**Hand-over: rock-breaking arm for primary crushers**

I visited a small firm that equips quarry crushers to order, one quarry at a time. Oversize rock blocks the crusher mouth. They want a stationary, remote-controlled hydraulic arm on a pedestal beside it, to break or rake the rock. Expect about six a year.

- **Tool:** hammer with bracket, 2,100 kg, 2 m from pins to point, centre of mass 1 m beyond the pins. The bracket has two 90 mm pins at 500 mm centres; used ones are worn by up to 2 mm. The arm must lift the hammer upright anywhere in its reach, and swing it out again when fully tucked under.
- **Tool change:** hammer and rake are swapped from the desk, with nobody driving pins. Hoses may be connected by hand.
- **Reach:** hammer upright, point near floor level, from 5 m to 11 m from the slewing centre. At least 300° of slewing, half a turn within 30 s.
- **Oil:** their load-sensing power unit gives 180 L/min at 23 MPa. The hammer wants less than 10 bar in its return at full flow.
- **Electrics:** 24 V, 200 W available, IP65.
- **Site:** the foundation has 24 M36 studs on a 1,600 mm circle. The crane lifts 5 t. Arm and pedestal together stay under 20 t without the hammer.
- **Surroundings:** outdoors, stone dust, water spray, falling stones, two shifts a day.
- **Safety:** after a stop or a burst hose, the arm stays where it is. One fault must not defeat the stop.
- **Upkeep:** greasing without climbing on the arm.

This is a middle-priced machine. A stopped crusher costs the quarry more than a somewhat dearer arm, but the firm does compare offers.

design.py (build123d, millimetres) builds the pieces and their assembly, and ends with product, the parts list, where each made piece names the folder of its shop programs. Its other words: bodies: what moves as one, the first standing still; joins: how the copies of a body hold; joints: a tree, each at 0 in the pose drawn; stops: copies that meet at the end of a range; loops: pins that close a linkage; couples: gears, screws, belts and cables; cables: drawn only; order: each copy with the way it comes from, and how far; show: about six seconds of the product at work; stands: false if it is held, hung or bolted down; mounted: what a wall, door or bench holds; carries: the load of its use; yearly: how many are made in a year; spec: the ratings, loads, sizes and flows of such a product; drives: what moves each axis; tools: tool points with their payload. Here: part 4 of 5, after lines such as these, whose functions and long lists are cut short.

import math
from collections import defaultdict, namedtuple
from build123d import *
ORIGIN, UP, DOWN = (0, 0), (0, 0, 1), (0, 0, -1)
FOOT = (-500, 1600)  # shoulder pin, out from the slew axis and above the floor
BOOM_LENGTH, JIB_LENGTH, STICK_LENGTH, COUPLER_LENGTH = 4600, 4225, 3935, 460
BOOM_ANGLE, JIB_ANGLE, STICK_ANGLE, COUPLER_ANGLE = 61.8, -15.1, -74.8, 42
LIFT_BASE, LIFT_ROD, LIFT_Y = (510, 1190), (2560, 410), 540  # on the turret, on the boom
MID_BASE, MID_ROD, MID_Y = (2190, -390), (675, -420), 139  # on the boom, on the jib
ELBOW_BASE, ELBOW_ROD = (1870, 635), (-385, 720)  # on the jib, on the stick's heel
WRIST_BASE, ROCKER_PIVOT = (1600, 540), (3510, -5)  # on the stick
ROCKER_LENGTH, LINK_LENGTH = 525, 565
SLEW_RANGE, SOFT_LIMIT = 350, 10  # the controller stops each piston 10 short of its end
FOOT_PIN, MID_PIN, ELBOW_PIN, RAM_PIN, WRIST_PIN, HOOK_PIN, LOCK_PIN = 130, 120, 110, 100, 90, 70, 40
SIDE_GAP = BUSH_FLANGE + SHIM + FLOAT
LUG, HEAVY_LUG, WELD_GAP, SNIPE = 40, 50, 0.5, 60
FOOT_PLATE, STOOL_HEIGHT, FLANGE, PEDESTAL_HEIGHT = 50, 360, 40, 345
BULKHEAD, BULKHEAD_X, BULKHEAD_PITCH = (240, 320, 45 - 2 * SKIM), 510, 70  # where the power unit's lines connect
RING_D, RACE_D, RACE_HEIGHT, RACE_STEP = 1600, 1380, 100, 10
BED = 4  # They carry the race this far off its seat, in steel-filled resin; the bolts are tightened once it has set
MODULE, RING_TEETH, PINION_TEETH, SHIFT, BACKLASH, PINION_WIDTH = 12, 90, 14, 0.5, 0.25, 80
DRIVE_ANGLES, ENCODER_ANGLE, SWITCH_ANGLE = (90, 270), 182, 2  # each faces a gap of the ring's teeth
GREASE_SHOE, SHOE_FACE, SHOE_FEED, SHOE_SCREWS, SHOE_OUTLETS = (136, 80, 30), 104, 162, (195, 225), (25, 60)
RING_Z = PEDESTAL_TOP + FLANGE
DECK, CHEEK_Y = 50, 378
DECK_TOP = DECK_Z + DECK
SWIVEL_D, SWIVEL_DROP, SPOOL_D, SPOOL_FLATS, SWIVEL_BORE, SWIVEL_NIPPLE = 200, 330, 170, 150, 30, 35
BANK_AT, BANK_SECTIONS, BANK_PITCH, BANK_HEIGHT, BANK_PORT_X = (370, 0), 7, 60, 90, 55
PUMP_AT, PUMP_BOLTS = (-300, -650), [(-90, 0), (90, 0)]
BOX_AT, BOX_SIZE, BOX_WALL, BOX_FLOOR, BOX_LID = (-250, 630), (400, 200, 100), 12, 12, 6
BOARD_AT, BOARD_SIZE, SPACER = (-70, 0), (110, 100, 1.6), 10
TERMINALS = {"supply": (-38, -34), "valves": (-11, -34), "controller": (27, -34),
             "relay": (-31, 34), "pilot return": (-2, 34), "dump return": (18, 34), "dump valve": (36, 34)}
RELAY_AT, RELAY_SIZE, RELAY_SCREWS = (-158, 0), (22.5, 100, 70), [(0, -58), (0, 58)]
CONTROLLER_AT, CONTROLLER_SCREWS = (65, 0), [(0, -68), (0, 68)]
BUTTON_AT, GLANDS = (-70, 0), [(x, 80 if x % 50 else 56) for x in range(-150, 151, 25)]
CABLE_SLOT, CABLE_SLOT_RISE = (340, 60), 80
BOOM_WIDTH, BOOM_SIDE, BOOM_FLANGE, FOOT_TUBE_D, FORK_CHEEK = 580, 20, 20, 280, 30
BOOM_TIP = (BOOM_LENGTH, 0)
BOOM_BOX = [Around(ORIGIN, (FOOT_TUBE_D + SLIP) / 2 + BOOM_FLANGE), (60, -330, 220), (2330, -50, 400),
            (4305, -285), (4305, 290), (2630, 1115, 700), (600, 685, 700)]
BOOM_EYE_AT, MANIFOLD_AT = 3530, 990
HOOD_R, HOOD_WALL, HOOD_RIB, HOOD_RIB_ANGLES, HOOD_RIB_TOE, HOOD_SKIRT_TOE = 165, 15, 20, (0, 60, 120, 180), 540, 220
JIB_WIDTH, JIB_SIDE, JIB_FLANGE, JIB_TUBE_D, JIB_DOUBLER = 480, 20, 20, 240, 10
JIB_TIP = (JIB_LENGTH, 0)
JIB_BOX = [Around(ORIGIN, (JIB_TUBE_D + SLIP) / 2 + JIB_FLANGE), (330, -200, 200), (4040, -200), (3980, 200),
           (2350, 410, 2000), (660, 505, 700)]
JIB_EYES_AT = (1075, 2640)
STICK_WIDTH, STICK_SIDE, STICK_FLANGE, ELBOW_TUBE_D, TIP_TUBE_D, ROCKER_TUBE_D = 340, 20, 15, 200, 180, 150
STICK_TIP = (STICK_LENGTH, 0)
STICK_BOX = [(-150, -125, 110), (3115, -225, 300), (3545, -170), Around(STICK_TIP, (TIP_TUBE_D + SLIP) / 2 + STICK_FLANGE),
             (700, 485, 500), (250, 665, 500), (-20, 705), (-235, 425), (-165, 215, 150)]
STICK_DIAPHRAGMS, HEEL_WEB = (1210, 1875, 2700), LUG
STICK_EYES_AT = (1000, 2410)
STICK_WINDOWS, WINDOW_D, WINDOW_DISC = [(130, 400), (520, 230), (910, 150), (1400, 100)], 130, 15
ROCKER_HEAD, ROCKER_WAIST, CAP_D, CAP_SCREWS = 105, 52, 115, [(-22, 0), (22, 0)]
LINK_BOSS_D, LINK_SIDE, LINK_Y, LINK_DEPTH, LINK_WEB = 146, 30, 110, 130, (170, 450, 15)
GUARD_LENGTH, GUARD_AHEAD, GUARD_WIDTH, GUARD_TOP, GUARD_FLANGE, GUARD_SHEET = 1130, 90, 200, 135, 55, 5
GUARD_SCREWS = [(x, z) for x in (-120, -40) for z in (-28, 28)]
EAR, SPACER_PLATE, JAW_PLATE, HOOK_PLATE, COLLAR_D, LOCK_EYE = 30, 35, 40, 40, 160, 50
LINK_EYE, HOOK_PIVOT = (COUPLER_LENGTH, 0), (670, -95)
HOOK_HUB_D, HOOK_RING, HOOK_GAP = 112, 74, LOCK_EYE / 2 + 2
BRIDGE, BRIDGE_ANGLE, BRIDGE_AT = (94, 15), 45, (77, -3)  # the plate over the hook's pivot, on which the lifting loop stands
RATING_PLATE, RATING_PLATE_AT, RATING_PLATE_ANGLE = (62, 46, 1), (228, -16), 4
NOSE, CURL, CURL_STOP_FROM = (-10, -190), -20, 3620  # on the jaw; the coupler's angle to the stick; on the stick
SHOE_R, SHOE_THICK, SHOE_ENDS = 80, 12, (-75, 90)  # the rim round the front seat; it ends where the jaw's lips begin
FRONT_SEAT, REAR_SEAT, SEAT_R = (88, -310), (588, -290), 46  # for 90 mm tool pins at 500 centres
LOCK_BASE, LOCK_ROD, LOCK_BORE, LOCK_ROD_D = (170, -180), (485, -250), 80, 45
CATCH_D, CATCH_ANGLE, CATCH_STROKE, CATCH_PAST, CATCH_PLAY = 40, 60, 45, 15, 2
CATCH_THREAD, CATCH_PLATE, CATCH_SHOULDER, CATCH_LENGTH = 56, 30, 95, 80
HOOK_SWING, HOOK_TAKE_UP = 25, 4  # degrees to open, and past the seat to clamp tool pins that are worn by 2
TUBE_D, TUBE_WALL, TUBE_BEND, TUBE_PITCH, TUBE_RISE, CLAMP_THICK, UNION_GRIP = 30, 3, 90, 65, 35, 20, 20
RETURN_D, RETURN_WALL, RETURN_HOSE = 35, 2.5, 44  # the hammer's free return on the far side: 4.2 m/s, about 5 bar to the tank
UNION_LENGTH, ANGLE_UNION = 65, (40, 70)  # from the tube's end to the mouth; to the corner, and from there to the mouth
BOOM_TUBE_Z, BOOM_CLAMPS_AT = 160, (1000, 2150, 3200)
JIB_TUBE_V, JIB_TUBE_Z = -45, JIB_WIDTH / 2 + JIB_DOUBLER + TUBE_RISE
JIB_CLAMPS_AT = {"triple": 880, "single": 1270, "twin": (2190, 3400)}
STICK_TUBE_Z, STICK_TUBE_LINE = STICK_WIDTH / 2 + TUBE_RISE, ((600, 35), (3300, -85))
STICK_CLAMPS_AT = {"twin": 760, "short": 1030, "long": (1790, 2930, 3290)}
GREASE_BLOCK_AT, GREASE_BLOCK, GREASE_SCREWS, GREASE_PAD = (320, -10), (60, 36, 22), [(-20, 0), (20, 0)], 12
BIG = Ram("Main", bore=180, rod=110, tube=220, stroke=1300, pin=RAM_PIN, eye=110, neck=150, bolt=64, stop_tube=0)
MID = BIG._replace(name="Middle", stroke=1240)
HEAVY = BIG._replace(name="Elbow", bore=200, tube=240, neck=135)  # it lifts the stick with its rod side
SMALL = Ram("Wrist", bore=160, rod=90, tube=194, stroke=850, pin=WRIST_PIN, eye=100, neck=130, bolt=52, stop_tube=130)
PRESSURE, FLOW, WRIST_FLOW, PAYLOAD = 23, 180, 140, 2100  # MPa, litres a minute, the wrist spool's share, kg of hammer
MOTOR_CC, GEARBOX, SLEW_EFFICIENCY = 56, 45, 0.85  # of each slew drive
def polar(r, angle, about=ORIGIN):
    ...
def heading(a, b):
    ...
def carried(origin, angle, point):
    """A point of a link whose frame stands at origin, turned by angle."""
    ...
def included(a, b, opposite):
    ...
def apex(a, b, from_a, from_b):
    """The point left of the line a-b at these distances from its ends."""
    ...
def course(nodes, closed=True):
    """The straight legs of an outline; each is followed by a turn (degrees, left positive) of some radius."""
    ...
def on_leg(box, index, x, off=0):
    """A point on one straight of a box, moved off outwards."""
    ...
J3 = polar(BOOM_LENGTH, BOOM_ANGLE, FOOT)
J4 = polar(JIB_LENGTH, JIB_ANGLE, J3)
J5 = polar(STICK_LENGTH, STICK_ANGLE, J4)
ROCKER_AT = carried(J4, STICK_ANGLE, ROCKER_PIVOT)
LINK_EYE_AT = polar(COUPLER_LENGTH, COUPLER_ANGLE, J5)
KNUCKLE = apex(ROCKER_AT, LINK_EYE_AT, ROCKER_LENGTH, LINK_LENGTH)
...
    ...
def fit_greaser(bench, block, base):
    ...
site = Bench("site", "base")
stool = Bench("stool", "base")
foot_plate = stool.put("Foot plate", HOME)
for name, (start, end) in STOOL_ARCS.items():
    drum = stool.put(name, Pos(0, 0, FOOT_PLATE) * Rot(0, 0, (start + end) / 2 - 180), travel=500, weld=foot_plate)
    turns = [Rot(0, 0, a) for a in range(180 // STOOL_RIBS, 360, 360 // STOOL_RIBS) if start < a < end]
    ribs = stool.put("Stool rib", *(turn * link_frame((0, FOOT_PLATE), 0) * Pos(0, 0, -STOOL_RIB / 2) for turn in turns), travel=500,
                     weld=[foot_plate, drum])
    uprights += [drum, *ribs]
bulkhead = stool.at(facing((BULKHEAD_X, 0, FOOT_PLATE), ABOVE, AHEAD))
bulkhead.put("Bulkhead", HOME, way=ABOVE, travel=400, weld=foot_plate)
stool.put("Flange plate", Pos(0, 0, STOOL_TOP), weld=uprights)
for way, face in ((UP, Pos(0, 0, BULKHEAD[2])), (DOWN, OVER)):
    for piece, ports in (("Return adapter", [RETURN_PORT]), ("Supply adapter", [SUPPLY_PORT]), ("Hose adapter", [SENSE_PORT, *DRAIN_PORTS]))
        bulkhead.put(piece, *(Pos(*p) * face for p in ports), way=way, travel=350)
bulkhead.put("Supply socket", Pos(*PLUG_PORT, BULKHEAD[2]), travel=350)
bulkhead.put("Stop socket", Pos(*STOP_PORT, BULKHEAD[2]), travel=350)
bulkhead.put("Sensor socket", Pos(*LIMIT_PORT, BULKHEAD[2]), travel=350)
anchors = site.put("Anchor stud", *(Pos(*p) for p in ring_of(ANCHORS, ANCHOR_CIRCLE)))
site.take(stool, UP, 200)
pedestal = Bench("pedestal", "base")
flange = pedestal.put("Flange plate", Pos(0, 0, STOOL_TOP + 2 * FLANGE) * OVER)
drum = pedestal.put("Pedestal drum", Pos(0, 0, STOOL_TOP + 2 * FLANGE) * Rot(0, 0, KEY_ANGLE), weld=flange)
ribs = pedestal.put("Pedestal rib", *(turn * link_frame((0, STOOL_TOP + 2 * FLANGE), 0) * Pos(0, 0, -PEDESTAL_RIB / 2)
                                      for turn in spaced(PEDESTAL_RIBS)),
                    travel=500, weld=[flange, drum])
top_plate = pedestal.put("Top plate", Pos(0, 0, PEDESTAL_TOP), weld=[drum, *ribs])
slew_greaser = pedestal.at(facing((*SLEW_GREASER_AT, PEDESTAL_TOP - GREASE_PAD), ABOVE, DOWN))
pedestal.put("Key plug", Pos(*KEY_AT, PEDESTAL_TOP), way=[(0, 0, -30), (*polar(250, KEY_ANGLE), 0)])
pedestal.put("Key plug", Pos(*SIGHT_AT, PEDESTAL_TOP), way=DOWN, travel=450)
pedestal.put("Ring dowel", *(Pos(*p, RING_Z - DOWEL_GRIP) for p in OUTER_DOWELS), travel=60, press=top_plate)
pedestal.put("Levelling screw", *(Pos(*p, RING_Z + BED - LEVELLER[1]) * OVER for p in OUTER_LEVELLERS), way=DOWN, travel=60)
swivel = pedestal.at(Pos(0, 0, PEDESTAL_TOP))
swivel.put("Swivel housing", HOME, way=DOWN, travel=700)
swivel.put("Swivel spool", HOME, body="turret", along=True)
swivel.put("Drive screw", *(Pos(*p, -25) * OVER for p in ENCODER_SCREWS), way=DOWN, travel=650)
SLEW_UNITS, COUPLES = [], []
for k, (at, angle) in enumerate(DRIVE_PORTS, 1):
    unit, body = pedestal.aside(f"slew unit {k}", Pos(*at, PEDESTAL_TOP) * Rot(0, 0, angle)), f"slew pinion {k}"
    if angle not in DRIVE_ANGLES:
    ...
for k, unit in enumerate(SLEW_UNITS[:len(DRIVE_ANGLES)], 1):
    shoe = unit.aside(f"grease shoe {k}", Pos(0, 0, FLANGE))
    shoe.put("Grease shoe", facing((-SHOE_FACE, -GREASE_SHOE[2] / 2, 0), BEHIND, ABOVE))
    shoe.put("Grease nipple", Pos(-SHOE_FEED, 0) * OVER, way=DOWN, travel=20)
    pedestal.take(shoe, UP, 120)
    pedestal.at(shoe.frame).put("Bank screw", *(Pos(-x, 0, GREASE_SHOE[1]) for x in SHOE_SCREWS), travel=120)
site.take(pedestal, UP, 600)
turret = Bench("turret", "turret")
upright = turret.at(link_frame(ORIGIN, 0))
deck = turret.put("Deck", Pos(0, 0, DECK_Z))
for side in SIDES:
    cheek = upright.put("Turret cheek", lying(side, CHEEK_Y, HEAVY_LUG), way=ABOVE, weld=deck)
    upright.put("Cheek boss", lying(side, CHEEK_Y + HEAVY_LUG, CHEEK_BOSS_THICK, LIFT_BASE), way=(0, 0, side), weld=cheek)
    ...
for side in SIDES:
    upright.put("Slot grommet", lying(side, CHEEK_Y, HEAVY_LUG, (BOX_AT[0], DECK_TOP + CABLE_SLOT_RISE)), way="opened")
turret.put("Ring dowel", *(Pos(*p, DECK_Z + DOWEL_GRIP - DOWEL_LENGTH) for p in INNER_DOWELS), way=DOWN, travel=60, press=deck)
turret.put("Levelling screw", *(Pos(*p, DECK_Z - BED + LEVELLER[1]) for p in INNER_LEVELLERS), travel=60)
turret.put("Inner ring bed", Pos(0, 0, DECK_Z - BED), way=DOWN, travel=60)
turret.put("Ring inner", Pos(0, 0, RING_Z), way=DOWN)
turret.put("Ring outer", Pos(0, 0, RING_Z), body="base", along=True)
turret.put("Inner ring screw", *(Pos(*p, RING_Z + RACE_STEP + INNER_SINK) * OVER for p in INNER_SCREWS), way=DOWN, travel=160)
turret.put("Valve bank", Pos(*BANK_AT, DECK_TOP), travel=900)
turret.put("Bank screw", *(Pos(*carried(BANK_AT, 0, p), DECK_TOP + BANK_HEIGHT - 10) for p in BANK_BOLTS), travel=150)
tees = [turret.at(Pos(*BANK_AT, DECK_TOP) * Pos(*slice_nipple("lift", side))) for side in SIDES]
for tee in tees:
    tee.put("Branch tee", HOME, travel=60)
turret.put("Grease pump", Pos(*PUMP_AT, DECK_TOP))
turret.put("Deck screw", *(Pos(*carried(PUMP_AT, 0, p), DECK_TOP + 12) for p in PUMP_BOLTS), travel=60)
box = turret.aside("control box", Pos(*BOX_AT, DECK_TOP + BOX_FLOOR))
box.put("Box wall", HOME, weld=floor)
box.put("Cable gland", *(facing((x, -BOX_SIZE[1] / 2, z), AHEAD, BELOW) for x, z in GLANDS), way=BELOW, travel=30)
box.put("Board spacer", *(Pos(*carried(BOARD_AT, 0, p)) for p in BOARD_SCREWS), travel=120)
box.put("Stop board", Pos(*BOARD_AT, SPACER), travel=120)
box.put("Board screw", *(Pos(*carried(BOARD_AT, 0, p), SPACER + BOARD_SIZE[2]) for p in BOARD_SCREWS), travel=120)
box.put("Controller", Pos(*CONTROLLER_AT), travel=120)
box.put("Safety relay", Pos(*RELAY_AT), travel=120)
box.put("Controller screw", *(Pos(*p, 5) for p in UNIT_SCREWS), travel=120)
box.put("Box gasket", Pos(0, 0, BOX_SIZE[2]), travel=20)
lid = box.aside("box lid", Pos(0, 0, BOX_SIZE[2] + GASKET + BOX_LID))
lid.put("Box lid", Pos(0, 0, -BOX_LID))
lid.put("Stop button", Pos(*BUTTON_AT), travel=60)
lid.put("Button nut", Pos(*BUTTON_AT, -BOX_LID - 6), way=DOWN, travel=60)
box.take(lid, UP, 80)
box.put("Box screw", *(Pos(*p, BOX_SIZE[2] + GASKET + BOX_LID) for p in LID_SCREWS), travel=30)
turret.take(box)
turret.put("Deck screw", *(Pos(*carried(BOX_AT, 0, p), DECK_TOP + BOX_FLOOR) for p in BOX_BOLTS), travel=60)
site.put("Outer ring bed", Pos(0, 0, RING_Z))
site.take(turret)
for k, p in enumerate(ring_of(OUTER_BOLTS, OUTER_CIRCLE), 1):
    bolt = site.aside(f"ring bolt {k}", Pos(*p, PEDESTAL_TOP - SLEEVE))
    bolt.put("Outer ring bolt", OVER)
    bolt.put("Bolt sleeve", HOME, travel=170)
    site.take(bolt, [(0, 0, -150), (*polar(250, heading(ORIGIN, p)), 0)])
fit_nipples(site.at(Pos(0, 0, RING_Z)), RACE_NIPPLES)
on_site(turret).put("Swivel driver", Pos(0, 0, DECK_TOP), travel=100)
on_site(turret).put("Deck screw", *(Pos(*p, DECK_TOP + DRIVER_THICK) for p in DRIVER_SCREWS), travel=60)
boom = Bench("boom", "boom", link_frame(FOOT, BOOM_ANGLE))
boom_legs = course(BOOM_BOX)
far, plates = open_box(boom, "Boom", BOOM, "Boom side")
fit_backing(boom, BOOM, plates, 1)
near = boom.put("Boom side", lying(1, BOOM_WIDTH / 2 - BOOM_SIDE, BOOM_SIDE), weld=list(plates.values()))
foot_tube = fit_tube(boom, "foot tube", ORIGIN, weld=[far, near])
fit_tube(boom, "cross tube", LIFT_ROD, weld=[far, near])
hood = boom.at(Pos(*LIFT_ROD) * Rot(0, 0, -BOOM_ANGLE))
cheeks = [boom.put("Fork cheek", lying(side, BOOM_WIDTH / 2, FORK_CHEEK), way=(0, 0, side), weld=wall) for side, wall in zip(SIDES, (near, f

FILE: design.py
for side, wall in zip(SIDES, (near, far)):
    out, foot = (0, 0, side), side * BOOM_WIDTH / 2
    ribs = [hood.put("Hood rib", Rot(0, 0, a) * facing((0, side * HOOD_RIB / 2, foot), AHEAD, (0, -side, 0)), way=out, weld=wall)
            for a in HOOD_RIB_ANGLES]
    faces = [hood.put("Hood plate", Rot(0, 0, a + 30) * facing((HOOD_R, 0, foot), (0, side, 0), AHEAD), way=out, weld=[wall, *pair])
             for a, *pair in zip(HOOD_RIB_ANGLES, ribs, ribs[1:])]
    skirts = [hood.put("Hood skirt", facing((end * HOOD_CORNER + (end + side) * HOOD_WALL / 2, -HOOD_RIB / 2, foot), BELOW, (-side, 0, 0)),
                       way=out, weld=[wall, rib_over]) for end, rib_over in ((1, ribs[0]), (-1, ribs[-1]))]
    hood.put("Hood cover", lying(side, LIFT_Y + LIFT_GAP, HEAVY_LUG), way=out, weld=ribs + faces + skirts)
fit_lugs(boom, "Mid base inner lug", [MID_Y - LIFT_GAP - LUG], BELOW, plates["boom belly"])
fit_lugs(boom, "Mid base outer lug", [MID_Y + LIFT_GAP], BELOW, plates["boom belly"])
fit_eyes(boom, BOOM, 4, BOOM_EYE_AT, plates["boom back"])
manifold = boom.at(facing((*on_leg(BOOM_BOX, 1, MANIFOLD_AT), 0), (*polar(1, boom_legs[1].way), 0), outward(boom_legs[1])))
manifold.put("Manifold", HOME, weld=plates["boom belly"])
for side in SIDES:
    for x in BOOM_CLAMPS_AT:
        index = 5 if x < BOOM_BOX[5][0] else 4
        fit_clamp_seat(boom, 3, (*on_leg(BOOM_BOX, index, x, TUBE_RISE), side * BOOM_TUBE_Z), (*polar(-1, boom_legs[index].way), 0),
                       outward(boom_legs[index]), plates["boom back"], side < 0)
    stay = boom.put("Tube stay", Pos(0, 0, side * (BOOM_WIDTH / 2 - BOOM_SIDE - 20) - CLAMP_THICK / 2), way=outward(boom_legs[4]),
                    weld=plates["boom back"])
    fit_clamp_seat(boom, 3, (*STAY_CLAMP, side * BOOM_TUBE_Z), (*polar(1, STAY_LEG.way), 0), outward(STAY_LEG, -1), stay, side < 0)
boom_back = fit_loops(boom, "Wide line loop", plates["boom back"], on_flange(BOOM_BOX, 0, (5, 800, 1600, 2340), (4, 2870, 3900)))
boom_belly = fit_loops(boom, "Line loop", plates["boom belly"], on_flange(BOOM_BOX, 0, (1, 1400, 2200)))
boom_side = fit_loops(boom, "Line loop", near, on_side(BOOM_WIDTH / 2, (900, 50, 10), (1850, 100, 0), (1700, 700, 30), (2600, 1010, 0),
                                                       (3200, 770, -24), (3780, 490, -27)))
boom_fork = fit_loops(boom, "Line loop", cheeks[0], on_side(BOOM_WIDTH / 2 + FORK_CHEEK, (4490, -120, -110)))
bush_tube(boom, "foot tube", foot_tube, ORIGIN)
for side, fitting in zip(SIDES, ("Branch adapter", "Inlet adapter")):
    manifold.put(fitting, *(facing(p, ABOVE, (side, 0, 0)) for p in MANIFOLD_PORTS if p[0] * side > 0), way=(side, 0, 0), travel=30)
    manifold.put("Port plug", facing((0, side * MANIFOLD[1] / 2, MANIFOLD[2] / 2), AHEAD, (0, side, 0)), way=(0, side, 0), travel=30)
ROWS = (1, 0, -1)  # hammer, wrist and elbow lines, from the outside in
BOOM_LINES = {side: (hammer, "long boom tube", "boom tube") for side, hammer in zip(SIDES, ("boom tube", "boom return tube"))}
held = [[fit_steel_tube(boom, name, side * (BOOM_TUBE_Z + row * TUBE_PITCH), (*polar(1, 110), 0)) for row, name in zip(ROWS, BOOM_LINES[side])]
        for side in SIDES]
close_clamps([tubes for tubes in held for _ in range(len(BOOM_CLAMPS_AT) + 1)])

# Section 2
jib = Bench("jib", "jib", link_frame(J3, JIB_ANGLE))
far, plates = open_box(jib, "Jib", JIB, "Jib far side")
fit_backing(jib, JIB, plates, 1)
forks = [jib.put("Jib fork plate", lying(-1, JIB_WIDTH / 2 - JIB_SIDE - LUG, LUG), travel=500, weld=[far, *plates.values()])]
closing = jib.aside("jib near side")
near = closing.put("Jib near side", lying(1, JIB_WIDTH / 2 - JIB_SIDE, JIB_SIDE))
forks.append(closing.put("Jib fork plate", lying(1, JIB_WIDTH / 2 - JIB_SIDE - LUG, LUG), way=FAR, weld=near))
jib.take(closing)
JOINS.extend([wall, other, "weld"] for wall in (near, forks[1]) for other in plates.values())
root_tube = fit_tube(jib, "jib root tube", ORIGIN, weld=[far, near])
jib.put("Jib nose", HOME, way=AHEAD, travel=500, weld=forks)
fit_lugs(jib, "Mid rod inner lug", [MID_Y - LIFT_GAP - LUG], BELOW, plates["jib belly"])
fit_lugs(jib, "Mid rod outer lug", [MID_Y + LIFT_GAP], BELOW, plates["jib belly"])
fit_lugs(jib, "Elbow lug", [LIFT_GAP], ABOVE, plates["jib back"])
for index, x in zip((4, 3), JIB_EYES_AT):
    fit_eyes(jib, JIB, index, x, plates["jib back"])
for side, wall in zip(SIDES, (near, far)):
    out = (0, 0, side)
    jib.put("Jib near cheek" if side > 0 else "Jib far cheek", lying(side, JIB_WIDTH / 2, JIB_DOUBLER), way=out, weld=wall)
    doubler = jib.put("Jib doubler", lying(side, JIB_WIDTH / 2, JIB_DOUBLER), way=out, weld=wall)
    fit_clamp_seat(jib, 3, (JIB_CLAMPS_AT["triple"], JIB_TUBE_V + TUBE_PITCH, side * JIB_TUBE_Z), AHEAD, out, doubler, side < 0)
    fit_clamp_seat(jib, 1, (JIB_CLAMPS_AT["single"], JIB_TUBE_V + 2 * TUBE_PITCH, side * JIB_TUBE_Z), AHEAD, out, doubler)
    for x in JIB_CLAMPS_AT["twin"]:
        at = (x, JIB_TUBE_V + TUBE_PITCH / 2)
        pad = jib.put("Clamp pad", lying(side, JIB_WIDTH / 2, JIB_DOUBLER, at) * Rot(0, 0, 90), way=out, weld=wall)
        fit_clamp_seat(jib, 2, (*at, side * JIB_TUBE_Z), AHEAD, out, pad, side < 0)
JIB_LANE, JIB_LOOPS_AT = 158, ((4, 880, 1500), (3, 2450, 3000))
jib_far = fit_loops(jib, "Wide line loop", plates["jib back"], on_flange(JIB_BOX, -JIB_LANE, *JIB_LOOPS_AT))
jib_root = fit_loops(jib, "Line loop", near, on_side(JIB_WIDTH / 2, (350, -150, 70)))
jib_near = fit_loops(jib, "Line loop", plates["jib back"], on_flange(JIB_BOX, JIB_LANE, *JIB_LOOPS_AT, (3, 3800)))
bush_tube(jib, "jib root tube", root_tube, ORIGIN)
JIB_LINES = {side: (hammer, "jib wrist tube", "jib elbow tube") for side, hammer in zip(SIDES, ("jib hammer tube", "jib return tube"))}
held = [[fit_steel_tube(jib, name, side * JIB_TUBE_Z, (0, 0, side)) for name in JIB_LINES[side]] for side in SIDES]
close_clamps([tubes for three in held for tubes in (three, three[2:], three[:2], three[:2])])

# Section 3
stick = Bench("stick", "stick", link_frame(J4, STICK_ANGLE))
STICK_TUBES = [("elbow tube", ORIGIN), ("rocker tube", ROCKER_PIVOT), ("tip tube", STICK_TIP)]
far, plates = open_box(stick, "Stick", STICK, "Stick side")
for side in (-1, 1):
    stick.put("Heel web", lying(side, LIFT_GAP + (LUG - HEEL_WEB) / 2, HEEL_WEB), travel=STICK_WIDTH,
              weld=[plates[f"stick {run}"] for run in ("back", "heel", "belly")])
fit_backing(stick, STICK, plates, 1)
near = stick.put("Stick side", lying(1, STICK_WIDTH / 2 - STICK_SIDE, STICK_SIDE), weld=list(plates.values()))
hosts = [fit_tube(stick, name, at, weld=[far, near]) for name, at in STICK_TUBES]
for side, wall in zip(SIDES, (near, far)):
    stick.put("Window disc", *(lying(side, STICK_WIDTH / 2 - STICK_SIDE, WINDOW_DISC, at) for at in STICK_WINDOWS), way=(0, 0, side), weld=wall)
curl_stops = [stick.put("Curl stop", lying(side, STICK_WIDTH / 2 - STICK_SIDE - HEAVY_LUG, HEAVY_LUG), way=BELOW, weld=[wall, plates["stick chin"]])
              for side, wall in zip(SIDES, (near, far))]
fit_lugs(stick, "Heel ear", [LIFT_GAP], outward(course(STICK_BOX)[6]), plates["stick heel"])
fit_lugs(stick, "Wrist lug", [SMALL.eye / 2 + SIDE_GAP], ABOVE, plates["stick back"])
for x in STICK_EYES_AT:
    fit_eyes(stick, STICK, 3, x, plates["stick back"])
for side, wall in zip(SIDES, (near, far)):
    for tubes, x, row in ((2, STICK_CLAMPS_AT["twin"], 0.5), (1, STICK_CLAMPS_AT["short"], 1), *((1, x, 0) for x in STICK_CLAMPS_AT["long"])):
        fit_clamp_seat(stick, tubes, (*stick_tube_at(x, row), side * STICK_TUBE_Z), (*polar(1, heading(*STICK_TUBE_LINE)), 0), (0, 0, side), wall,
                       side < 0 and row < 1)
stick_far = fit_loops(stick, "Line loop", far, on_side(-STICK_WIDTH / 2, (700, 335, -7), (1600, 240, -7), (2500, 130, -7), (3245, -163, 0),
                                                       (3690, -115, 10)))
stick_cable = fit_loops(stick, "Line loop", far, on_side(-STICK_WIDTH / 2, (700, 418, -7), (1300, 335, 0)))
stick_near = fit_loops(stick, "Line loop", near, on_side(STICK_WIDTH / 2, (430, 510, 90), (880, -20, 30), (1030, 350, 45)))
stick_belly = fit_loops(stick, "Line loop", plates["stick belly"], on_flange(STICK_BOX, 110, (0, 750, 1900, 3000)))
greaser = stick.at(Pos(*GREASE_BLOCK_AT, STICK_WIDTH / 2 + GREASE_PAD))
fit_greaser(greaser, "Grease block", near)
for (name, at), host in zip(STICK_TUBES, hosts):
    bush_tube(stick, name, host, at)
STICK_LINES = {side: (hammer, "stick wrist tube") for side, hammer in zip(SIDES, ("stick hammer tube", "stick return tube"))}
held = [[fit_steel_tube(stick, name, side * STICK_TUBE_Z, (0, 0, side)) for name in STICK_LINES[side]] for side in SIDES]
close_clamps([tubes for two in held for tubes in (two, two[1:], *[two[:1]] * len(STICK_CLAMPS_AT["long"]))])

# Push link
rocker = Bench("rocker", "rocker", link_frame(ROCKER_AT, heading(ROCKER_AT, KNUCKLE)))
link = Bench("link", "link", link_frame(KNUCKLE, heading(KNUCKLE, LINK_EYE_AT)))
link_tube = fit_tube(link, "link tube", (LINK_LENGTH, 0))
BOSS_LENGTH = BOSSES["link boss"][2]
cheeks = link.put("Link side", *(lying(side, LINK_Y, LINK_SIDE) for side in SIDES), way=BEHIND, weld=link_tube)
link.put("Link web", facing((sum(LINK_WEB[:2]) / 2, LINK_DEPTH / 2 - LINK_WEB[2] - 8, 0), AHEAD, ABOVE), way=ABOVE, weld=cheeks)
bosses = [link.put("Link boss", lying(side, SMALL.eye / 2 + SIDE_GAP, BOSS_LENGTH), way=BEHIND, weld=cheek) for side, cheek in zip(SIDES, cheeks)]
for side, boss in zip(SIDES, bosses):
    fit_bushes(link, boss, ORIGIN, "Link bush", 2 * (WRIST_GAP - SIDE_GAP), [side])
bush_tube(link, "link tube", link_tube, (LINK_LENGTH, 0))

# Quick coupler
coupler = Bench("coupler", "coupler", link_frame(J5, COUPLER_ANGLE))
far = coupler.put("Jaw plate", lying(-1, JAW_Y, JAW_PLATE))
ties = [coupler.put("Coupler tie", facing((*TIE_AT, 0), (*polar(1, TIE_ANGLE), 0), (*polar(1, TIE_ANGLE + 90), 0)), weld=far)]
catch = coupler.at(facing((*CATCH_TIP, 0), (*polar(1, CATCH_ANGLE + 90), 0), (*polar(1, CATCH_ANGLE), 0)))
ties.append(catch.put("Catch plate", Pos(0, 0, CATCH_SHOULDER - CATCH_PLATE), way=ABOVE, weld=far))
near = coupler.put("Jaw plate", lying(1, JAW_Y, JAW_PLATE), weld=ties)
jaws = [near, far]
bridge = coupler.at(Pos(*carried(HOOK_PIVOT, BRIDGE_ANGLE, BRIDGE_AT)) * Rot(0, 0, BRIDGE_ANGLE - 90))
span = bridge.put("Coupler bridge", Rot(-90, 0, 0), way=ABOVE, weld=jaws)
bridge.put("Coupler loop", Pos(0, BRIDGE[1], -12.5), way=ABOVE, weld=span)
ears = []
for side, jaw, name in zip(SIDES, jaws, ("Coupler ear", "Far coupler ear")):
    coupler.put("Jaw shoe", lying(side, JAW_Y + JAW_PLATE, SHOE_THICK, FRONT_SEAT), way=(0, 0, side), weld=jaw)
    spacer = coupler.put("Coupler spacer", lying(side, JAW_Y + JAW_PLATE, SPACER_PLATE), way=(0, 0, side), weld=jaw)
    ears.append(coupler.put(name, lying(side, WRIST_GAP, EAR), way=(0, 0, side), weld=spacer))
    coupler.put("Coupler collar", *(lying(side, WRIST_GAP + EAR, EAR, at) for at in (ORIGIN, LINK_EYE)), way=(0, 0, side), weld=ears[-1])
coupler.put("Flag block", *(lying(-1, WRIST_GAP + EAR, EAR, flag_screw_at(at, FLAG_ANGLE[name], WRIST_PIN))
                            for at, name in ((ORIGIN, "wrist"), (LINK_EYE, "link eye"))),
            way=FAR, weld=ears[1])
(ear_loop,) = fit_loops(coupler, "Coupler line loop", ears[1], on_side(-WRIST_GAP - EAR, (250, -40, 70)))
coupler.put("Rating plate", Pos(*RATING_PLATE_AT, WRIST_GAP + EAR) * Rot(0, 0, RATING_PLATE_ANGLE), travel=20, glue=ears[0])
catch.put("Catch case", HOME)
catch.put("Catch bolt", HOME, body="catch", along=True)
hook = coupler.aside("hook", body="hook")
hub = fit_tube(hook, "hook hub", HOOK_PIVOT)
for side in SIDES:
    hook.put("Hook plate", lying(side, HOOK_GAP, HOOK_PLATE), way=(0, 0, side), weld=hub)
bush_tube(hook, "hook hub", hub, HOOK_PIVOT)
fit_nipples(hook.at(Pos(*HOOK_PIVOT, SIDE_GAP - JAW_Y)), [HUB_NIPPLE])
lock = hook.aside("lock cylinder", Pos(*LOCK_BASE) * Rot(0, 0, heading(LOCK_BASE, LOCK_ROD)), "lock barrel")
lock.put("Lock barrel", HOME)
lock.put("Lock rod", Pos(LOCK_LENGTH, 0), body="lock rod", along=True)
hook.take(lock, BEHIND, 200)
fit_clip_pin(hook, "lock rod pin", LOCK_ROD)
coupler.take(hook, [(*polar(80, BRIDGE_ANGLE - 90), 0), (*polar(700, -15), 0)])
fit_pin(coupler, "hook pin", "hook", HOOK_PIVOT, WRIST_GAP + EAR, -1)
fit_clip_pin(coupler, "lock pin", LOCK_BASE)

# The arm is craned in from the turret out, each cylinder but the elbow's before the link that it lifts
LIFT_ROD_AT, MID_BASE_AT = (carried(FOOT, BOOM_ANGLE, p) for p in (LIFT_ROD, MID_BASE))
MID_ROD_AT, ELBOW_BASE_AT = (carried(J3, JIB_ANGLE, p) for p in (MID_ROD, ELBOW_BASE))
ELBOW_ROD_AT, WRIST_BASE_AT = (carried(J4, STICK_ANGLE, p) for p in (ELBOW_ROD, WRIST_BASE))
LIFT_FACE, MID_FACE, RAM_FACE = LIFT_Y + LIFT_GAP + HEAVY_LUG, MID_Y + LIFT_GAP + LUG, LIFT_GAP + LUG
lifts, mids = [], []
for side, hand in zip(SIDES, ("near", "far")):
    lifts.append(build_cylinder(f"{hand} lift", BIG, LIFT_BASE, LIFT_ROD_AT, side * LIFT_Y, -90, "turret", "boom"))
    site.take(lifts[-1].barrel, AHEAD, 400)
    fit_pin(on_site(upright), "lift pin", "lift base", LIFT_BASE, LIFT_FACE, side)
site.take(boom, (*polar(1, 90 - BOOM_ANGLE), 0), 900)
fit_pin(on_site(upright), "foot pin", "foot", FOOT, CHEEK_Y + HEAVY_LUG, -1)
for side, hand in zip(SIDES, ("near", "far")):
    fit_pin(on_site(boom), "lift pin", "lift rod", LIFT_ROD, LIFT_FACE, side)
    mids.append(build_cylinder(f"{hand} middle", MID, MID_BASE_AT, MID_ROD_AT, side * MID_Y, -90, "boom", "jib"))
    site.take(mids[-1].barrel, BELOW, 500)
    fit_pin(on_site(boom), "cylinder pin", "mid base", MID_BASE, MID_FACE, side)
site.take(jib, (1, 1, 0), 700)
fit_pin(on_site(boom), "middle pin", "middle", BOOM_TIP, BOOM_WIDTH / 2 + FORK_CHEEK, -1, "Short flag screw")
for side in SIDES:
    fit_pin(on_site(jib), "cylinder pin", "mid rod", MID_ROD, MID_FACE, side)
site.take(stick, ABOVE, 700)
fit_pin(on_site(jib), "elbow pin", "elbow", JIB_TIP, JIB_WIDTH / 2 + JIB_DOUBLER, -1, "Long flag screw")
elbow = build_cylinder("elbow", HEAVY, ELBOW_BASE_AT, ELBOW_ROD_AT, 0, 180, "jib", "stick")
site.take(elbow.barrel, ABOVE, 500)
fit_pin(on_site(jib), "cylinder pin", "elbow base", ELBOW_BASE, RAM_FACE, -1)
fit_pin(on_site(stick), "cylinder pin", "elbow rod", ELBOW_ROD, RAM_FACE, -1)
CURLED_KNUCKLE = apex(ROCKER_PIVOT, polar(COUPLER_LENGTH, CURL, STICK_TIP), ROCKER_LENGTH, LINK_LENGTH)
wrist = build_cylinder("wrist", SMALL, WRIST_BASE_AT, KNUCKLE, 0, 180, "stick", "rocker",
                       (math.dist(WRIST_BASE, CURLED_KNUCKLE), [jaws[0], curl_stops[0]]))
site.take(wrist.barrel, ABOVE, 400)
fit_pin(on_site(stick), "wrist pin", "wrist base", WRIST_BASE, PINS["wrist pin"][1] / 2, -1)
site.take(link, ABOVE, 400)
fit_shims(on_site(rocker), WRIST_PIN, "knuckle", Pos(*ROCKER_END, -SMALL.eye / 2 - SIDE_GAP), SMALL.eye + 2 * SIDE_GAP)
for side in SIDES:
    on_site(rocker).put("Rocker", lying(side, WRIST_GAP, LUG), way=(0, 0, side))
for at, name in ((ORIGIN, "rocker"), (ROCKER_END, "knuckle")):
    pin = fit_pin(on_site(rocker), "rocker pin", name, at, WRIST_GAP + LUG, -1)
    pin.put("Pin cap", Pos(0, 0, PINS["rocker pin"][1]), travel=40)
    pin.put("Cap screw", *(Pos(*p, PINS["rocker pin"][1] + CAP_THICK) for p in CAP_SCREWS), travel=50)
on_site(wrist.rod).put("Rod guard", Pos(GUARD_MIDDLE, 0, 0) * Rot(0, 90, 0), way=ABOVE)
on_site(wrist.rod).put("Guard screw", *(facing((x, GUARD_TOP, z), AHEAD, ABOVE) for x, z in GUARD_SCREWS), way=ABOVE, travel=40)
site.take(coupler, BELOW, 500)
for at, name in ((ORIGIN, "wrist"), (LINK_EYE, "link eye")):
    fit_pin(on_site(coupler), "coupler pin", name, at, WRIST_GAP + 2 * EAR, -1)


# ---------------------------------------------------------------- ranges and ratings, from the cylinders

def swing(joint, base, tip, ram, turn=1):
    """The angles from the drawn pose between which a cylinder turns its link."""
    angle = lambda length: included(math.dist(joint, base), math.dist(joint, tip), length)
    return sorted(turn * (angle(length) - angle(math.dist(base, tip))) for length in (ram.closed + SOFT_LIMIT, ram.closed + ram.stroke - SOFT_LIMIT))


def coupler_turn(rocker_turn):
    knuckle = polar(ROCKER_LENGTH, heading(ROCKER_AT, KNUCKLE) + rocker_turn, ROCKER_AT)
    return (heading(J5, apex(knuckle, J5, LINK_LENGTH, COUPLER_LENGTH)) - COUPLER_ANGLE - 90) % -360 + 90


def ram_drive(joint, cylinder, count, ram, lever, span, lifts_by="push", flow=FLOW):
    """At the lever as drawn. Peak: the pistons' push at full pressure. Rated: the stroke that lifts, less a tenth for seals and back pressure."""
    push, pull = (count * PRESSURE * math.pi / 4 * area * lever / 1000 for area in (ram.bore ** 2, ram.bore ** 2 - ram.rod ** 2))
    seconds = count * math.pi / 4 * ram.bore ** 2 * ram.stroke / (flow * 1e6 / 60)
    return {"joint": joint, "by": cylinder.drive, "rated": round(0.9 * (push if lifts_by == "push" else pull), -3), "peak": round(push, -3),
            "speed": round((span[1] - span[0]) / seconds, 1), "brake": True}


def lever(joint, base, tip):
    return math.dist(joint, base) * abs(math.sin(math.radians(heading(base, joint) - heading(base, tip))))


RANGES = {"shoulder": swing(FOOT, LIFT_BASE, LIFT_ROD_AT, BIG), "middle": swing(J3, MID_BASE_AT, MID_ROD_AT, MID),
          "elbow": swing(J4, ELBOW_BASE_AT, ELBOW_ROD_AT, HEAVY, -1),
          "wrist": [coupler_turn(a) for a in swing(ROCKER_AT, WRIST_BASE_AT, KNUCKLE, SMALL, -1)]}
WRIST_LEVER = lever(ROCKER_AT, WRIST_BASE_AT, KNUCKLE) * lever(J5, KNUCKLE, LINK_EYE_AT) / lever(ROCKER_AT, KNUCKLE, LINK_EYE_AT)
LOCK_AT, LOCK_ROD_AT, HOOK_AT = (carried(J5, COUPLER_ANGLE, p) for p in (LOCK_BASE, LOCK_ROD, HOOK_PIVOT))
HOOK_RANGE = [-HOOK_SWING, HOOK_TAKE_UP]
LOCK_RANGE = [math.dist(LOCK_BASE, polar(math.dist(HOOK_PIVOT, LOCK_ROD), heading(HOOK_PIVOT, LOCK_ROD) + a, HOOK_PIVOT)) - LOCK_LENGTH
              for a in HOOK_RANGE]
HOOK_PUSH, HOOK_PULL = (PRESSURE * math.pi / 4 * area * lever(HOOK_PIVOT, LOCK_BASE, LOCK_ROD) / 1000
                        for area in (LOCK_BORE ** 2, LOCK_BORE ** 2 - LOCK_ROD_D ** 2))
SLEW_PEAK = len(DRIVE_ANGLES) * MOTOR_CC * PRESSURE / (2 * math.pi) * GEARBOX * RING_TEETH / PINION_TEETH * SLEW_EFFICIENCY
JOINTS.append({"name": "slew", "type": "hinge", "on": "base", "moves": "turret", "at": [0, 0, RING_Z], "axis": UP,
               "range": [-SLEW_RANGE / 2, SLEW_RANGE / 2]})
for name, on, moves, at in (("shoulder", "turret", "boom", FOOT), ("middle", "boom", "jib", J3), ("elbow", "jib", "stick", J4),
                            ("wrist", "stick", "coupler", J5)):
    hinge(name, on, moves, at, [math.ceil(RANGES[name][0]), math.floor(RANGES[name][1])])
hinge("rocker", "stick", "rocker", ROCKER_AT)
hinge("knuckle", "rocker", "link", KNUCKLE)
hinge("hook", "coupler", "hook", HOOK_AT, HOOK_RANGE)
hinge("lock swing", "coupler", "lock barrel", LOCK_AT)
JOINTS.append({"name": "lock stroke", "type": "slide", "on": "lock barrel", "moves": "lock rod", "at": lock.point((LOCK_LENGTH / 2, 0, 0)),
               "axis": lock.way(AHEAD), "range": LOCK_RANGE})
JOINTS.append({"name": "catch", "type": "slide", "on": "coupler", "moves": "catch", "at": catch.point((0, 0, CATCH_SHOULDER)),
               "axis": catch.way(UP), "range": [0, CATCH_STROKE]})
LOOPS += [{"between": ["link", "coupler"], "at": [LINK_EYE_AT[0], 0, LINK_EYE_AT[1]], "axis": PIN_AXIS},
          {"between": ["lock rod", "hook"], "at": [LOCK_ROD_AT[0], 0, LOCK_ROD_AT[1]], "axis": PIN_AXIS}]
TREE = ["base", "turret", "boom", "jib", "stick", "coupler", "rocker"]
JOINTS.sort(key=lambda joint: TREE.index(joint["on"]) if joint["on"] in TREE else len(TREE))


# ---------------------------------------------------------------- hoses, grease lines and cables

HOSE, CORD, TUBING = "black rubber", "black plastic", "dark grey plastic"


def mouth(bench, p=(0, 0, 0), way=UP):
    """Where a line starts or ends, and the way in which it leaves there."""
    return [bench.body, bench.point(p), bench.way(way)]


def via(bench, *points):
    """A point may carry the line's direction as a fourth entry."""
    return [[bench.body, bench.point(p[:3]), *map(bench.way, p[3:])] for p in points]

def lay(d, finish, start, between, end):
    stations = [start, *between, [*end[:2], [-c for c in end[2]]]]
    spots = [Vector(station[1]) for station in stations]
    along = lambda k: ((spots[k] - spots[k - 1]).normalized() + (spots[k + 1] - spots[k]).normalized()).normalized()
    CABLES.append({"d": d, "finish": finish, "through": [s if len(s) == 3 else [*s, [round(c, 4) for c in along(k)]]
                                                         for k, s in enumerate(stations)]})


def threaded(loops, across=0, rise=7):
    """Through line loops, where it is tied."""
    return [station for loop in loops for station in via(loop, (across, rise, 0, UP))]


def slice_port(function, side):
    return mouth(turret.at(Pos(*BANK_AT, DECK_TOP)), slice_nipple(function, side))


# Where each slice's hoses arch over the deck, clear of each other: x, y, and the height above it
ARCHES = {"hammer": ((70, -190, 220),), "wrist": ((350, -140, 230), (40, 40, 230)), "elbow": ((90, -10, 280), (250, 110, 210)),
          "slew": ((100, 10, 140), (210, -50, 200)), "middle": ((640, 190, 740), (640, 10, 600)), "lock": ((80, 10, 180), (80, 70, 280))}


def arch(function, side):
    x, y, rise = ARCHES[function][side < 0]
    return via(turret, (x, y, DECK_TOP + rise))


def bulkhead_port(p):
    return mouth(bulkhead, (*p, -ADAPTER_LENGTH), DOWN)


def union(bench, name, z, end):
    fitting, (corner, reach) = tube_ends(bench, name, z)[end], ANGLE_UNION
    if end and name in ANGLED:
        return mouth(fitting.at(Rot(0, 0, ANGLED[name][1])), (reach, 0, corner), AHEAD)
    return mouth(fitting, (0, 0, UNION_LENGTH))


def round_the_foot(z):
    return via(upright, (-110, DECK_TOP + 120, z), (-450, DECK_TOP + 95, z, BEHIND))


def along_the_arm(z, loops, across, rise):
    """Thin lines go up the boom's back between the tubes, in a bow over the middle joint, and along the edge of the jib's back."""
    lane = -loops[0].point((across, 0, 0))[1]
    return threaded(boom_back, -z, 13) + via(boom, (4620, 620, z, (1, -1, 0))) + via(jib, (60, 560, lane)) + threaded(loops, across, rise)


def past_the_elbow(out):
    """From the jib's back out past its side, in a bow to the stick's side."""
    return via(jib, (3400, 360, out), (3950, 560, out)) + via(stick, (60, 400, out + 20))


# Oil: the power unit gives 23 MPa and 180 L/min at the bulkhead. Supply, return and load sensing pass the rotary union to the valve bank,
#   whose slew lines go back down through it. Each cylinder has holding valves on its ports, which relieve at 25 MPa.
#   The return is DN 38 from the bank to the bulkhead, for the 290 L/min of retracting cylinders; the hammer's, DN 31, joins it at the union.
# Rail: 24 V, 7.8 A at most, with the CAN pair, from the site cabinet through the bulkhead's M23 socket to the stop board's 10 A fuse.
#   The board passes the CAN pair on to the valve bank and the controller; no plug on it fits another's header.
# Stop circuit: two channels run from the safety relay (0.1 A) through the bulkhead's M16 socket to the stop buttons at the desk and the fence
#   and the gate switch, and each through one contact of the fitter's button on the box. The relay has two outputs, each of two force-guided
#   8 A contacts in series, with a fuse, a return cable and a plug of its own: one feeds the pilot stages of all seven slices (4 A, fused at 5),
#   the other the dump valve (0.8 A, fused at 2). Either stops the arm alone: the spools centre, or the inlet shuts off the supply and vents
#   the bank; the holding valves shut and the slew brakes close. Only the reset button at the desk, outside the sweep, pulls the relay in again.
#   The slew's cam switch has a contact in each channel, wired through the bulkhead's M12 socket; a key held at the desk bridges it alone.
# Controller (0.4 A): on the fused rail. It reads back both outputs and the relay's monitor contact, and refuses to start if they disagree.
#   It reads the slew encoder and the six stroke sensors by CAN (40 mA each, a cable each), sets the slices by CAN,
#   and switches the grease pump (1.7 A).
# Coupler: one cable brings the hook's stroke and the catch's position; a hook that runs on past its seat has missed the pin.
#   The catch's release valve (0.5 A) is switched through it only with the desk's tool-change key turned.
# Hoses are drawn without the ferrules of their ends, and thin lines without their ties

# Base
below = [mouth(swivel, (x, y, -SWIVEL_DROP - SWIVEL_NIPPLE), DOWN) for x, y, _ in HOUSING_NIPPLES]
*above, hammer_return = [[turret.body, *mouth(swivel, (x, y, SPOOL_TOP + SWIVEL_NIPPLE))[1:]] for x, y, _ in (*SPOOL_NIPPLES, HAMMER_NIPPLE)]
for d, port, nipple in zip((38, 52, 14), (SUPPLY_PORT, RETURN_PORT, SENSE_PORT), below):
    lay(d, HOSE, bulkhead_port(port), [], nipple)
for side, d, nipple in zip(SIDES, (38, 52), above):
    top = (BANK_AT[0], side * BANK_END, DECK_TOP + BANK_NIPPLE)
    lay(d, HOSE, nipple, via(turret, (175, side * 140, top[2] + 170 + 20 * (side < 0))), mouth(turret, top))
lay(14, HOSE, above[2], via(turret, (150, 60, DECK_TOP + 160), (270, BANK_END - 20, DECK_TOP + 190)),
    mouth(turret, (BANK_AT[0] - 40, BANK_END + 10, DECK_TOP + BANK_HEIGHT - 10)))
for side, nipple in zip(SIDES, above[4:]):
    lay(20, HOSE, slice_port("slew", side), arch("slew", side), nipple)
for unit, drain, outlets in zip(SLEW_UNITS, DRAIN_PORTS, (below[4:6], below[6:])):
    for start, nipple in zip((*outlets, bulkhead_port(drain)), DRIVE_NIPPLES):
        lay(20, HOSE, start, [], mouth(unit, nipple, BEHIND))

# Lift cylinders: one tee feeds both cap ends, the other both rod ends
for side, cylinder, outlet in zip(SIDES, lifts, TEE_OUTLETS):
    for port, tee, nipple in zip(SIDES, tees, VALVE_NIPPLES):
        z = side * LIFT_Y - nipple[1]
        lay(28, HOSE, mouth(tee, outlet),
            via(upright, (560 + 40 * port, 1400 - 30 * port, side * 190), (900 - 20 * port, 1480 - 40 * port, z - side * 130)),
            mouth(cylinder.valve, nipple))

# Middle cylinders, through the manifold under the boom; each takes a hose from either gallery
inlets, outlets = ([mouth(manifold, (x + math.copysign(ADAPTER_LENGTH, x), y, z), (x, 0, 0)) for x, y, z in ports]
                   for ports in (MANIFOLD_PORTS[:2], MANIFOLD_PORTS[2:]))
for side, inlet in zip(SIDES, inlets):
    lay(36, HOSE, slice_port("middle", side), arch("middle", side) + via(boom, (640, -470, -inlet[1][1])), inlet)
for side, cylinder, pair in zip(SIDES, mids, (outlets[3::-2], outlets[0::2])):
    for outlet, nipple, sag in zip(pair, VALVE_NIPPLES[::-side], (0, 75 + 25 * side)):
        z = side * MID_Y + nipple[1]
        lay(28, HOSE, outlet, via(boom, (1420, -310 - sag, z / 2), (1850, -610, z), (2280, -770, z, AHEAD)), mouth(cylinder.valve, nipple))

# Hammer, wrist and elbow lines: round the foot, over the middle joint, and past the elbow
for side in SIDES:
    for row, function, boom_tube, jib_tube in zip(ROWS, ("hammer", "wrist", "elbow"), BOOM_LINES[side], JIB_LINES[side]):
        z = side * (BOOM_TUBE_Z + row * TUBE_PITCH)
        if boom_tube in RETURNS:
            d, start, between = RETURN_HOSE, hammer_return, via(turret, (-190, 70, DECK_TOP + 195)) + round_the_foot(z)[1:]
        else:
            d = 36 if (function, side) == ("elbow", -1) else 28  # the elbow's cap end returns 260 L/min
            start, between = slice_port(function, side), arch(function, side) + round_the_foot(z)
        lay(d, HOSE, start, between, union(boom, boom_tube, z, 0))
        bow = via(boom, (4820, 1150 + 60 * row, z + side * 10)) + via(jib, (-720 - 150 * row, 730, (z + side * JIB_TUBE_Z) / 2),
                                                                      (-50 - 100 * row, 480, side * JIB_TUBE_Z))
        lay(d, HOSE, union(boom, boom_tube, z, 1), bow, union(jib, jib_tube, side * JIB_TUBE_Z, 0))
    for rise, jib_tube, stick_tube in zip((0, 60), JIB_LINES[side], STICK_LINES[side]):
        loop = via(jib, (4080 - rise, 390 + rise, side * 295)) + via(stick, (20, 205 + rise, side * 275))
        lay(RETURN_HOSE if jib_tube in RETURNS else 30, HOSE, union(jib, jib_tube, side * JIB_TUBE_Z, 1), loop,
            union(stick, stick_tube, side * STICK_TUBE_Z, 0))
for cylinder, bench, tube, z, d, points in (
        (elbow, jib, "jib elbow tube", JIB_TUBE_Z, 30, [(1480, 560, 290), (1900, 650, 370)]),
        (elbow, jib, "jib elbow tube", -JIB_TUBE_Z, 36, [(1500, 640, -260), (1720, 860, 40), (1960, 740, 370)]),
        (wrist, stick, "stick wrist tube", STICK_TUBE_Z, 30, [(1290, 440, 225), (1460, 480, 280), (1700, 490, 345)]),
        (wrist, stick, "stick wrist tube", -STICK_TUBE_Z, 30, [(1215, 460, -180), (1240, 565, 20), (1420, 600, 210), (1700, 570, 340)])):
    lay(d, HOSE, union(bench, tube, z, 1), via(bench, *points), mouth(cylinder.valve, VALVE_NIPPLES[z < 0]))


def to_the_coupler(across, rise=7):
    """Down the stick's far side, in a bow round the wrist pin's end, and over the coupler's ear."""
    wall, out, ear = -STICK_WIDTH / 2 - min(rise, 13), rise - 7, -WRIST_GAP - EAR
    return (threaded(stick_far[:3], across, rise) + via(stick, (2900, 75 - across, wall), (3110, -95 - across, wall))
            + threaded(stick_far[3:], across, rise)
            + via(stick, (3900, -110 - across, -310 - out), (3970 + 2 * across, 20 + 2 * across, -370 - across - out))
            + via(coupler, (215 - across, -135, ear - 45 - out)) + threaded([ear_loop], -across, rise)
            + via(coupler, (275 - across, 52 + out, ear + 3 - out), (290 - across, 75 + out, -120)))


# Lock cylinder: two thin hoses all the way to the coupler, and a branch from its opening port to the catch
for side in SIDES:
    z, across = -20 - 7 * side, 7 * side
    lay(12, HOSE, slice_port("lock", side), arch("lock", side) + round_the_foot(z + 65)[:1] + round_the_foot(z)[1:]
        + along_the_arm(z, jib_far, 20 + across, 13) + past_the_elbow(-300 - across) + to_the_coupler(across) + via(coupler, (275 - across, 10, -20)),
        mouth(lock, (90 - 14 * side, 66, 0), ABOVE))
catch_port = lambda x, y: mouth(catch, (x, CATCH_VALVE_AT[1] + y, CATCH_VALVE_AT[2] + CATCH_VALVE[2]))
lay(10, HOSE, mouth(lock, (75, 56, -22), FAR), via(coupler, (190, -105, -62)), catch_port(-11, -12))
lay(5, CORD, mouth(lock, (60, 57, 0), BEHIND), via(coupler, (160, -100, -20)), catch_port(0, 10))

# Grease: the pump serves five pins and, through the rotary union, both slew pinions.
# The raceway, the other pins, the wrist's eyes and the hook have nipples for a hand gun, and are reached with the arm laid down.
grease = [mouth(turret, (PUMP_AT[0] + x, PUMP_AT[1] + 70, DECK_TOP + 80), ABOVE) for x in (-30, 0, 30, -55)]
through_cheek = lambda k: via(upright, (PUMP_AT[0] - 30 + 30 * k, DECK_TOP + CABLE_SLOT_RISE - 15, CHEEK_Y + HEAVY_LUG / 2, FAR))
BOOM_WALL, CHEEK_FACE, STICK_WALL = BOOM_WIDTH / 2 + 6, BOOM_WIDTH / 2 + FORK_CHEEK + 8, STICK_WIDTH / 2 + 6
up_boom_side = lambda k: (through_cheek(k) + via(upright, (-130 + 20 * k, 1230, 320)) + via(boom, (330, -180 - 20 * k, BOOM_WALL + 8))
                          + threaded(boom_side[:1], 7 - 14 * k))
lay(7, TUBING, grease[3], through_cheek(-1) + via(turret, (-290, -290, DECK_TOP + 50), (-130, -80, DECK_TOP + 75)), above[3])
lay(7, TUBING, below[3], via(swivel, (-150, 0, -SWIVEL_DROP - 80)), mouth(slew_greaser, (0, 0, GREASE_BLOCK[2])))
for side, unit in zip(SIDES, SLEW_UNITS):
    lay(7, TUBING, mouth(slew_greaser, (side * GREASE_BLOCK[0] / 2, 0, 11), (side, 0, 0)), via(swivel, (-150, side * 220, -70))
        + via(unit, (-SHOE_FEED, 0, -25, UP)), mouth(unit, (-SHOE_FEED, 0, FLANGE - 12), DOWN))
lay(7, TUBING, grease[0], up_boom_side(0) + threaded(boom_side[1:2])
    + via(boom, (2200, 100, BOOM_WALL + 60), (2330, 170, 600), (2480, 340, 730)), mouth(NIPPLES["lift pin"][2]))
lay(7, TUBING, grease[1], up_boom_side(1) + threaded(boom_side[2:])
    + via(boom, (3960, 300, CHEEK_FACE, (2, -3, 0)), (4120, 60, CHEEK_FACE), (4430, -20, CHEEK_FACE))
    + threaded(boom_fork) + via(boom, (4350, -310, CHEEK_FACE), (4390, -420, 280)) + threaded(jib_root)
    + via(jib, (430, -90, 266), (520, -180, 290), (600, -340, 350)), mouth(NIPPLES["cylinder pin"][2]))
lay(7, TUBING, grease[2], through_cheek(2) + via(upright, (-300, DECK_TOP + 70, 120)) + round_the_foot(28)[1:] + along_the_arm(28, jib_near, 0, 7)
    + via(jib, (4150, 215, 255), (4070, 0, 262), (4080, -220, 262), (4230, -350, 235)) + via(stick, (320, -110, 195)),
    mouth(greaser, (0, -GREASE_BLOCK[1] / 2, 11), BELOW))
lay(7, TUBING, mouth(greaser, (0, GREASE_BLOCK[1] / 2, 11), ABOVE),
    via(stick, (380, 260, STICK_WALL)) + threaded(stick_near[:1])
    + via(stick, (330, 730, 150), (40, 800, 0), (-240, 790, -190)), mouth(NIPPLES["cylinder pin"][5]))
lay(7, TUBING, mouth(greaser, (GREASE_BLOCK[0] / 2, 8, 11), AHEAD),
    via(stick, (650, -50, STICK_WALL)) + threaded(stick_near[1:2]) + via(stick, (980, 230, STICK_WALL)) + threaded(stick_near[2:])
    + via(stick, (1200, 420, STICK_WALL + 4), (1390, 490, 140), (1440, 620, 40), (1450, 640, -90), (1530, 580, -190)), mouth(NIPPLES["wrist pin"][0]))
ROCKER_FACE = WRIST_GAP + LUG + 6
lay(7, TUBING, mouth(greaser, (GREASE_BLOCK[0] / 2, -8, 11), AHEAD),
    via(stick, (440, -100, STICK_WALL + 2), (560, -160, STICK_WALL - 4)) + threaded(stick_belly)
    + via(stick, (3250, -240, 150), (3470, -195, 205), (3500, -100, ROCKER_FACE + 12))
    + via(rocker, (20, 82, ROCKER_FACE), (170, 20, ROCKER_FACE), (350, -10, ROCKER_FACE),
          (510, -85, ROCKER_FACE + 2), (600, -110, ROCKER_FACE), (690, -110, 150), (690, -80, -160), (600, -20, -300)),
    mouth(NIPPLES["rocker pin"][1]))

# Wiring: every cable but the cam switch's runs from the controller, the stop board or the safety relay through a gland of its own
glands = iter(GLANDS)


def from_box(between, end, start=None, d=6):
    x, z = next(glands)
    start = start or mouth(box, (CONTROLLER_AT[0] - 25 + 50 * (x > 0), 30 - abs(x) / 10 - z / 4, 54))
    out = via(box, (x, -BOX_SIZE[1] / 2 + 4, z, BELOW), (x, -BOX_SIZE[1] / 2 - 30, z, BELOW), (x, CHEEK_Y - BOX_AT[1], z, BELOW))
    lay(d, CORD, start, out + between, end)


def down_the_swivel(x, y):
    """Torsion cable, free from the cheek to just below the rotary union, so that it takes the slew's twist over more than a metre."""
    return via(turret, (x - 85, 95 + y, DECK_TOP + 165), (x, y, DECK_TOP + 30, DOWN)) + via(swivel, (x, y, -SWIVEL_DROP - 50, DOWN))


terminal = lambda name: mouth(box, (*carried(BOARD_AT, 0, TERMINALS[name]), SPACER + 12))
relay_terminal = lambda x, y: mouth(box, (RELAY_AT[0] + x, RELAY_AT[1] + y, RELAY_SIZE[2]))
relay_inputs = mouth(box, (GLANDS[0][0], -RELAY_SIZE[1] / 2, GLANDS[0][1]), BELOW)
for spot, y, port, start, d in (((-7, 3), 110, STOP_PORT, relay_inputs, 7), ((0, -7), -90, PLUG_PORT, terminal("supply"), 9)):
    from_box(down_the_swivel(*spot) + via(site, (60, y, 300), (250, y, 300)) + via(bulkhead, (*port, -30, UP)),
             mouth(bulkhead, (*port, BULKHEAD[2] - 9), DOWN), start, d)
from_box(via(turret, (-100, 250, DECK_TOP + 50)), mouth(turret, (BANK_AT[0] - 180, BANK_SLOTS[-1], DECK_TOP + 50), BEHIND), terminal("valves"), 8)
from_box(via(turret, (-100, 275, DECK_TOP + 40)), mouth(turret.at(Pos(*BANK_AT, DECK_TOP)), DUMP_COIL, BEHIND), terminal("dump valve"))
from_box(down_the_swivel(6, 5) + via(site, (-240, 0, 330)), mouth(SLEW_UNITS[2], (0, 0, -ENCODER_DEPTH), DOWN))
lay(6, CORD, mouth(SLEW_UNITS[3], (0, 0, -ENCODER_DEPTH), DOWN), via(site, (370, -60, 420)) + via(bulkhead, (*LIMIT_PORT, -30, UP)),
    mouth(bulkhead, (*LIMIT_PORT, BULKHEAD[2] - 9), DOWN))  # the cam switch's, straight out to the stop chain
from_box(via(turret, (-260, 0, DECK_TOP + 20), (PUMP_AT[0] + 55, -CHEEK_Y, DECK_TOP + 70, BELOW)),
         mouth(turret, (PUMP_AT[0] + 55, PUMP_AT[1] + 70, DECK_TOP + 50), ABOVE))
plug = lambda cylinder: mouth(cylinder.socket, (0, 0, 20))
for side, cylinder in zip(SIDES, lifts):
    from_box(via(upright, (-60, DECK_TOP + 60, side * 250), (150, 1400, side * 320), (220, 1560, side * 420), (250, 1420, side * LIFT_Y)),
             plug(cylinder))
for side, cylinder in zip(SIDES, mids):
    from_box(via(upright, (-120, 1200, side * 20 - 220)) + via(boom, (420, -450, side * 20 - 200), (*on_leg(BOOM_BOX, 1, 1000, 16), side * 10 - 170))
             + threaded(boom_belly, side * 7) + via(boom, (2470, -130, side * 15, AHEAD), (2520, -160, side * 80),
                                                    (2440, -170, side * MID_Y, BEHIND)), plug(cylinder))
from_box(round_the_foot(13)[1:] + along_the_arm(13, jib_far[:2], -25, 13) + via(jib, (1850, 560, -200), (2000, 630, -225)), plug(elbow))
from_box(round_the_foot(2)[1:] + along_the_arm(2, jib_far, -8, 13) + past_the_elbow(-276) + threaded(stick_cable)
         + via(stick, (1650, 500, -200)), plug(wrist))
from_box(round_the_foot(20)[1:] + along_the_arm(20, jib_far, -16, 13) + past_the_elbow(-285) + to_the_coupler(0, 17), catch_port(11, -12))
for cylinder in (*lifts, *mids, elbow, wrist):
    lay(3, CORD, mouth(cylinder.sensor, way=DOWN), via(cylinder.sensor, (-13, 0, -12, BEHIND)), mouth(cylinder.socket, (0, 0, -9), DOWN))
lay(6, CORD, terminal("controller"), via(box, (-10, -20, 85)), mouth(box, (CONTROLLER_AT[0] - 25, 20, 54)))
lay(7, CORD, terminal("relay"), via(box, (-130, 20, 93)), relay_terminal(-4, 4))
lay(4, CORD, terminal("pilot return"), via(box, (-90, 45, 70), (-130, 40, 90)), relay_terminal(0, 28))
lay(4, CORD, terminal("dump return"), via(box, (-75, 55, 70), (-130, 54, 90)), relay_terminal(0, 42))
for x in (-5, 5):  # a pair of cores for each channel
    lay(4, CORD, relay_terminal(0, x - 15), via(box, (-130, x - 12, 88), (-95, x - 3, 45)), mouth(lid, (BUTTON_AT[0], BUTTON_AT[1] + x, -42), DOWN))

# ---------------------------------------------------------------- what each piece is

CREAM, BLACK, GREY = "#e4dcc4 paint", "#2a2a2d paint", "#3b4049 paint"
S355, PIN_STEEL, WEAR_STEEL = "structural steel S355", "alloy steel 42CrMo4", "wear steel 450 HB"


def made(names, finish=CREAM, material=S355, **more):
    return {name.capitalize() if name[0].islower() else name: {"folder": name.lower().replace(" ", "_"), "material": material, "finish": finish,
                                                               **more} for name in names}


def bought(what, finish="zinc steel", material="steel", **more):
    return {"bought": what, "finish": finish, "material": material, **more}


def thread(male, d, pitch, z0, z1):
    return {"male": male, "d": d, "pitch": pitch, "from": [0, 0, z0], "to": [0, 0, z1]}


def threads_of(holes):
    return [{"male": False, "d": h.d, "pitch": h.pitch, "from": list(h.at), "to": list(Vector(h.at) + Vector(h.along) * h.thread)} for h in holes]


def ram_pieces(ram):
    rubber, urethane = dict(finish="black rubber", material="rubber NBR"), dict(finish="black rubber", material="TPU")
    fabric = dict(finish="brown plastic", material="fabric laminate")
    own = lambda *pieces: [called(ram, piece) for piece in pieces]
    return {
        **made(own("eye", "cap", "port boss", "feed saddle", "feed tube"), BLACK),
        **made(own("barrel"), BLACK, threads=threads_of(barrel_thread(ram))),
        **made(own("gland"), BLACK, "steel C45", threads=[thread(True, ram.bore + 6, GLAND_THREAD, GLAND_GRIP[0] - 3, GLAND_GRIP[1])]),
        **made(own("piston"), "steel", "steel C45"),
        **made(own("piston bolt"), "steel", PIN_STEEL, threads=[thread(True, ram.bolt, GLAND_THREAD, ram.bolt_end, ram.rod_seat)]),
        **made(own("rod"), "chrome", "steel C45", threads=threads_of(rod_holes(ram)[:1])),
        called(ram, "piston band"): bought(f"split piston guide ring {ram.bore} x {BAND_WIDTH} x {BAND_THICK}, fabric and resin", **fabric),
        called(ram, "rod guide"): bought(f"split rod guide ring {ram.rod} x {BAND_WIDTH} x {BAND_THICK}, fabric and resin", **fabric),
        called(ram, "back-up ring"): bought(f"hard polyurethane back-up ring {ram.bore - 8} x {ram.bore} x {BACK_UP}", **urethane),
        called(ram, "piston seal"): bought(f"polyurethane piston seal {ram.bore}, ISO 7425-1", **urethane),
        called(ram, "rod seal"): bought(f"polyurethane rod seal {ram.rod}, ISO 5597", **urethane),
        called(ram, "wiper"): bought(f"wiper seal {ram.rod}, ISO 6195", **rubber),
        called(ram, "gland O-ring"): bought(f"ORING {ram.bore - 8}x5", **rubber),
        called(ram, "piston O-ring"): bought(f"ORING {ram.rod - 1}x3", **rubber),
        called(ram, "stroke sensor"): bought(f"in-cylinder magnetostrictive stroke sensor {ram.stroke} mm, CANopen, 24 V 1 W", "stainless steel",
                                             "stainless steel", grams=700),
    }


RING_NAME = f"crossed-roller slewing ring bearing {RING_D} x {RACE_HEIGHT + RACE_STEP - 2 * BED}, {RING_TEETH} inner teeth, module {MODULE}"
DRIVE_NAME = f"hydraulic slew drive: piston motor {MOTOR_CC} cm3, disc brake, planetary gearbox {GEARBOX}:1, 9 kN m"
SWIVEL_NAME = "hydraulic rotary union, 6 ways, 35 MPa: supply 220 L/min, return 400 L/min, load sensing, 2 x slew, grease; hollow for cables"
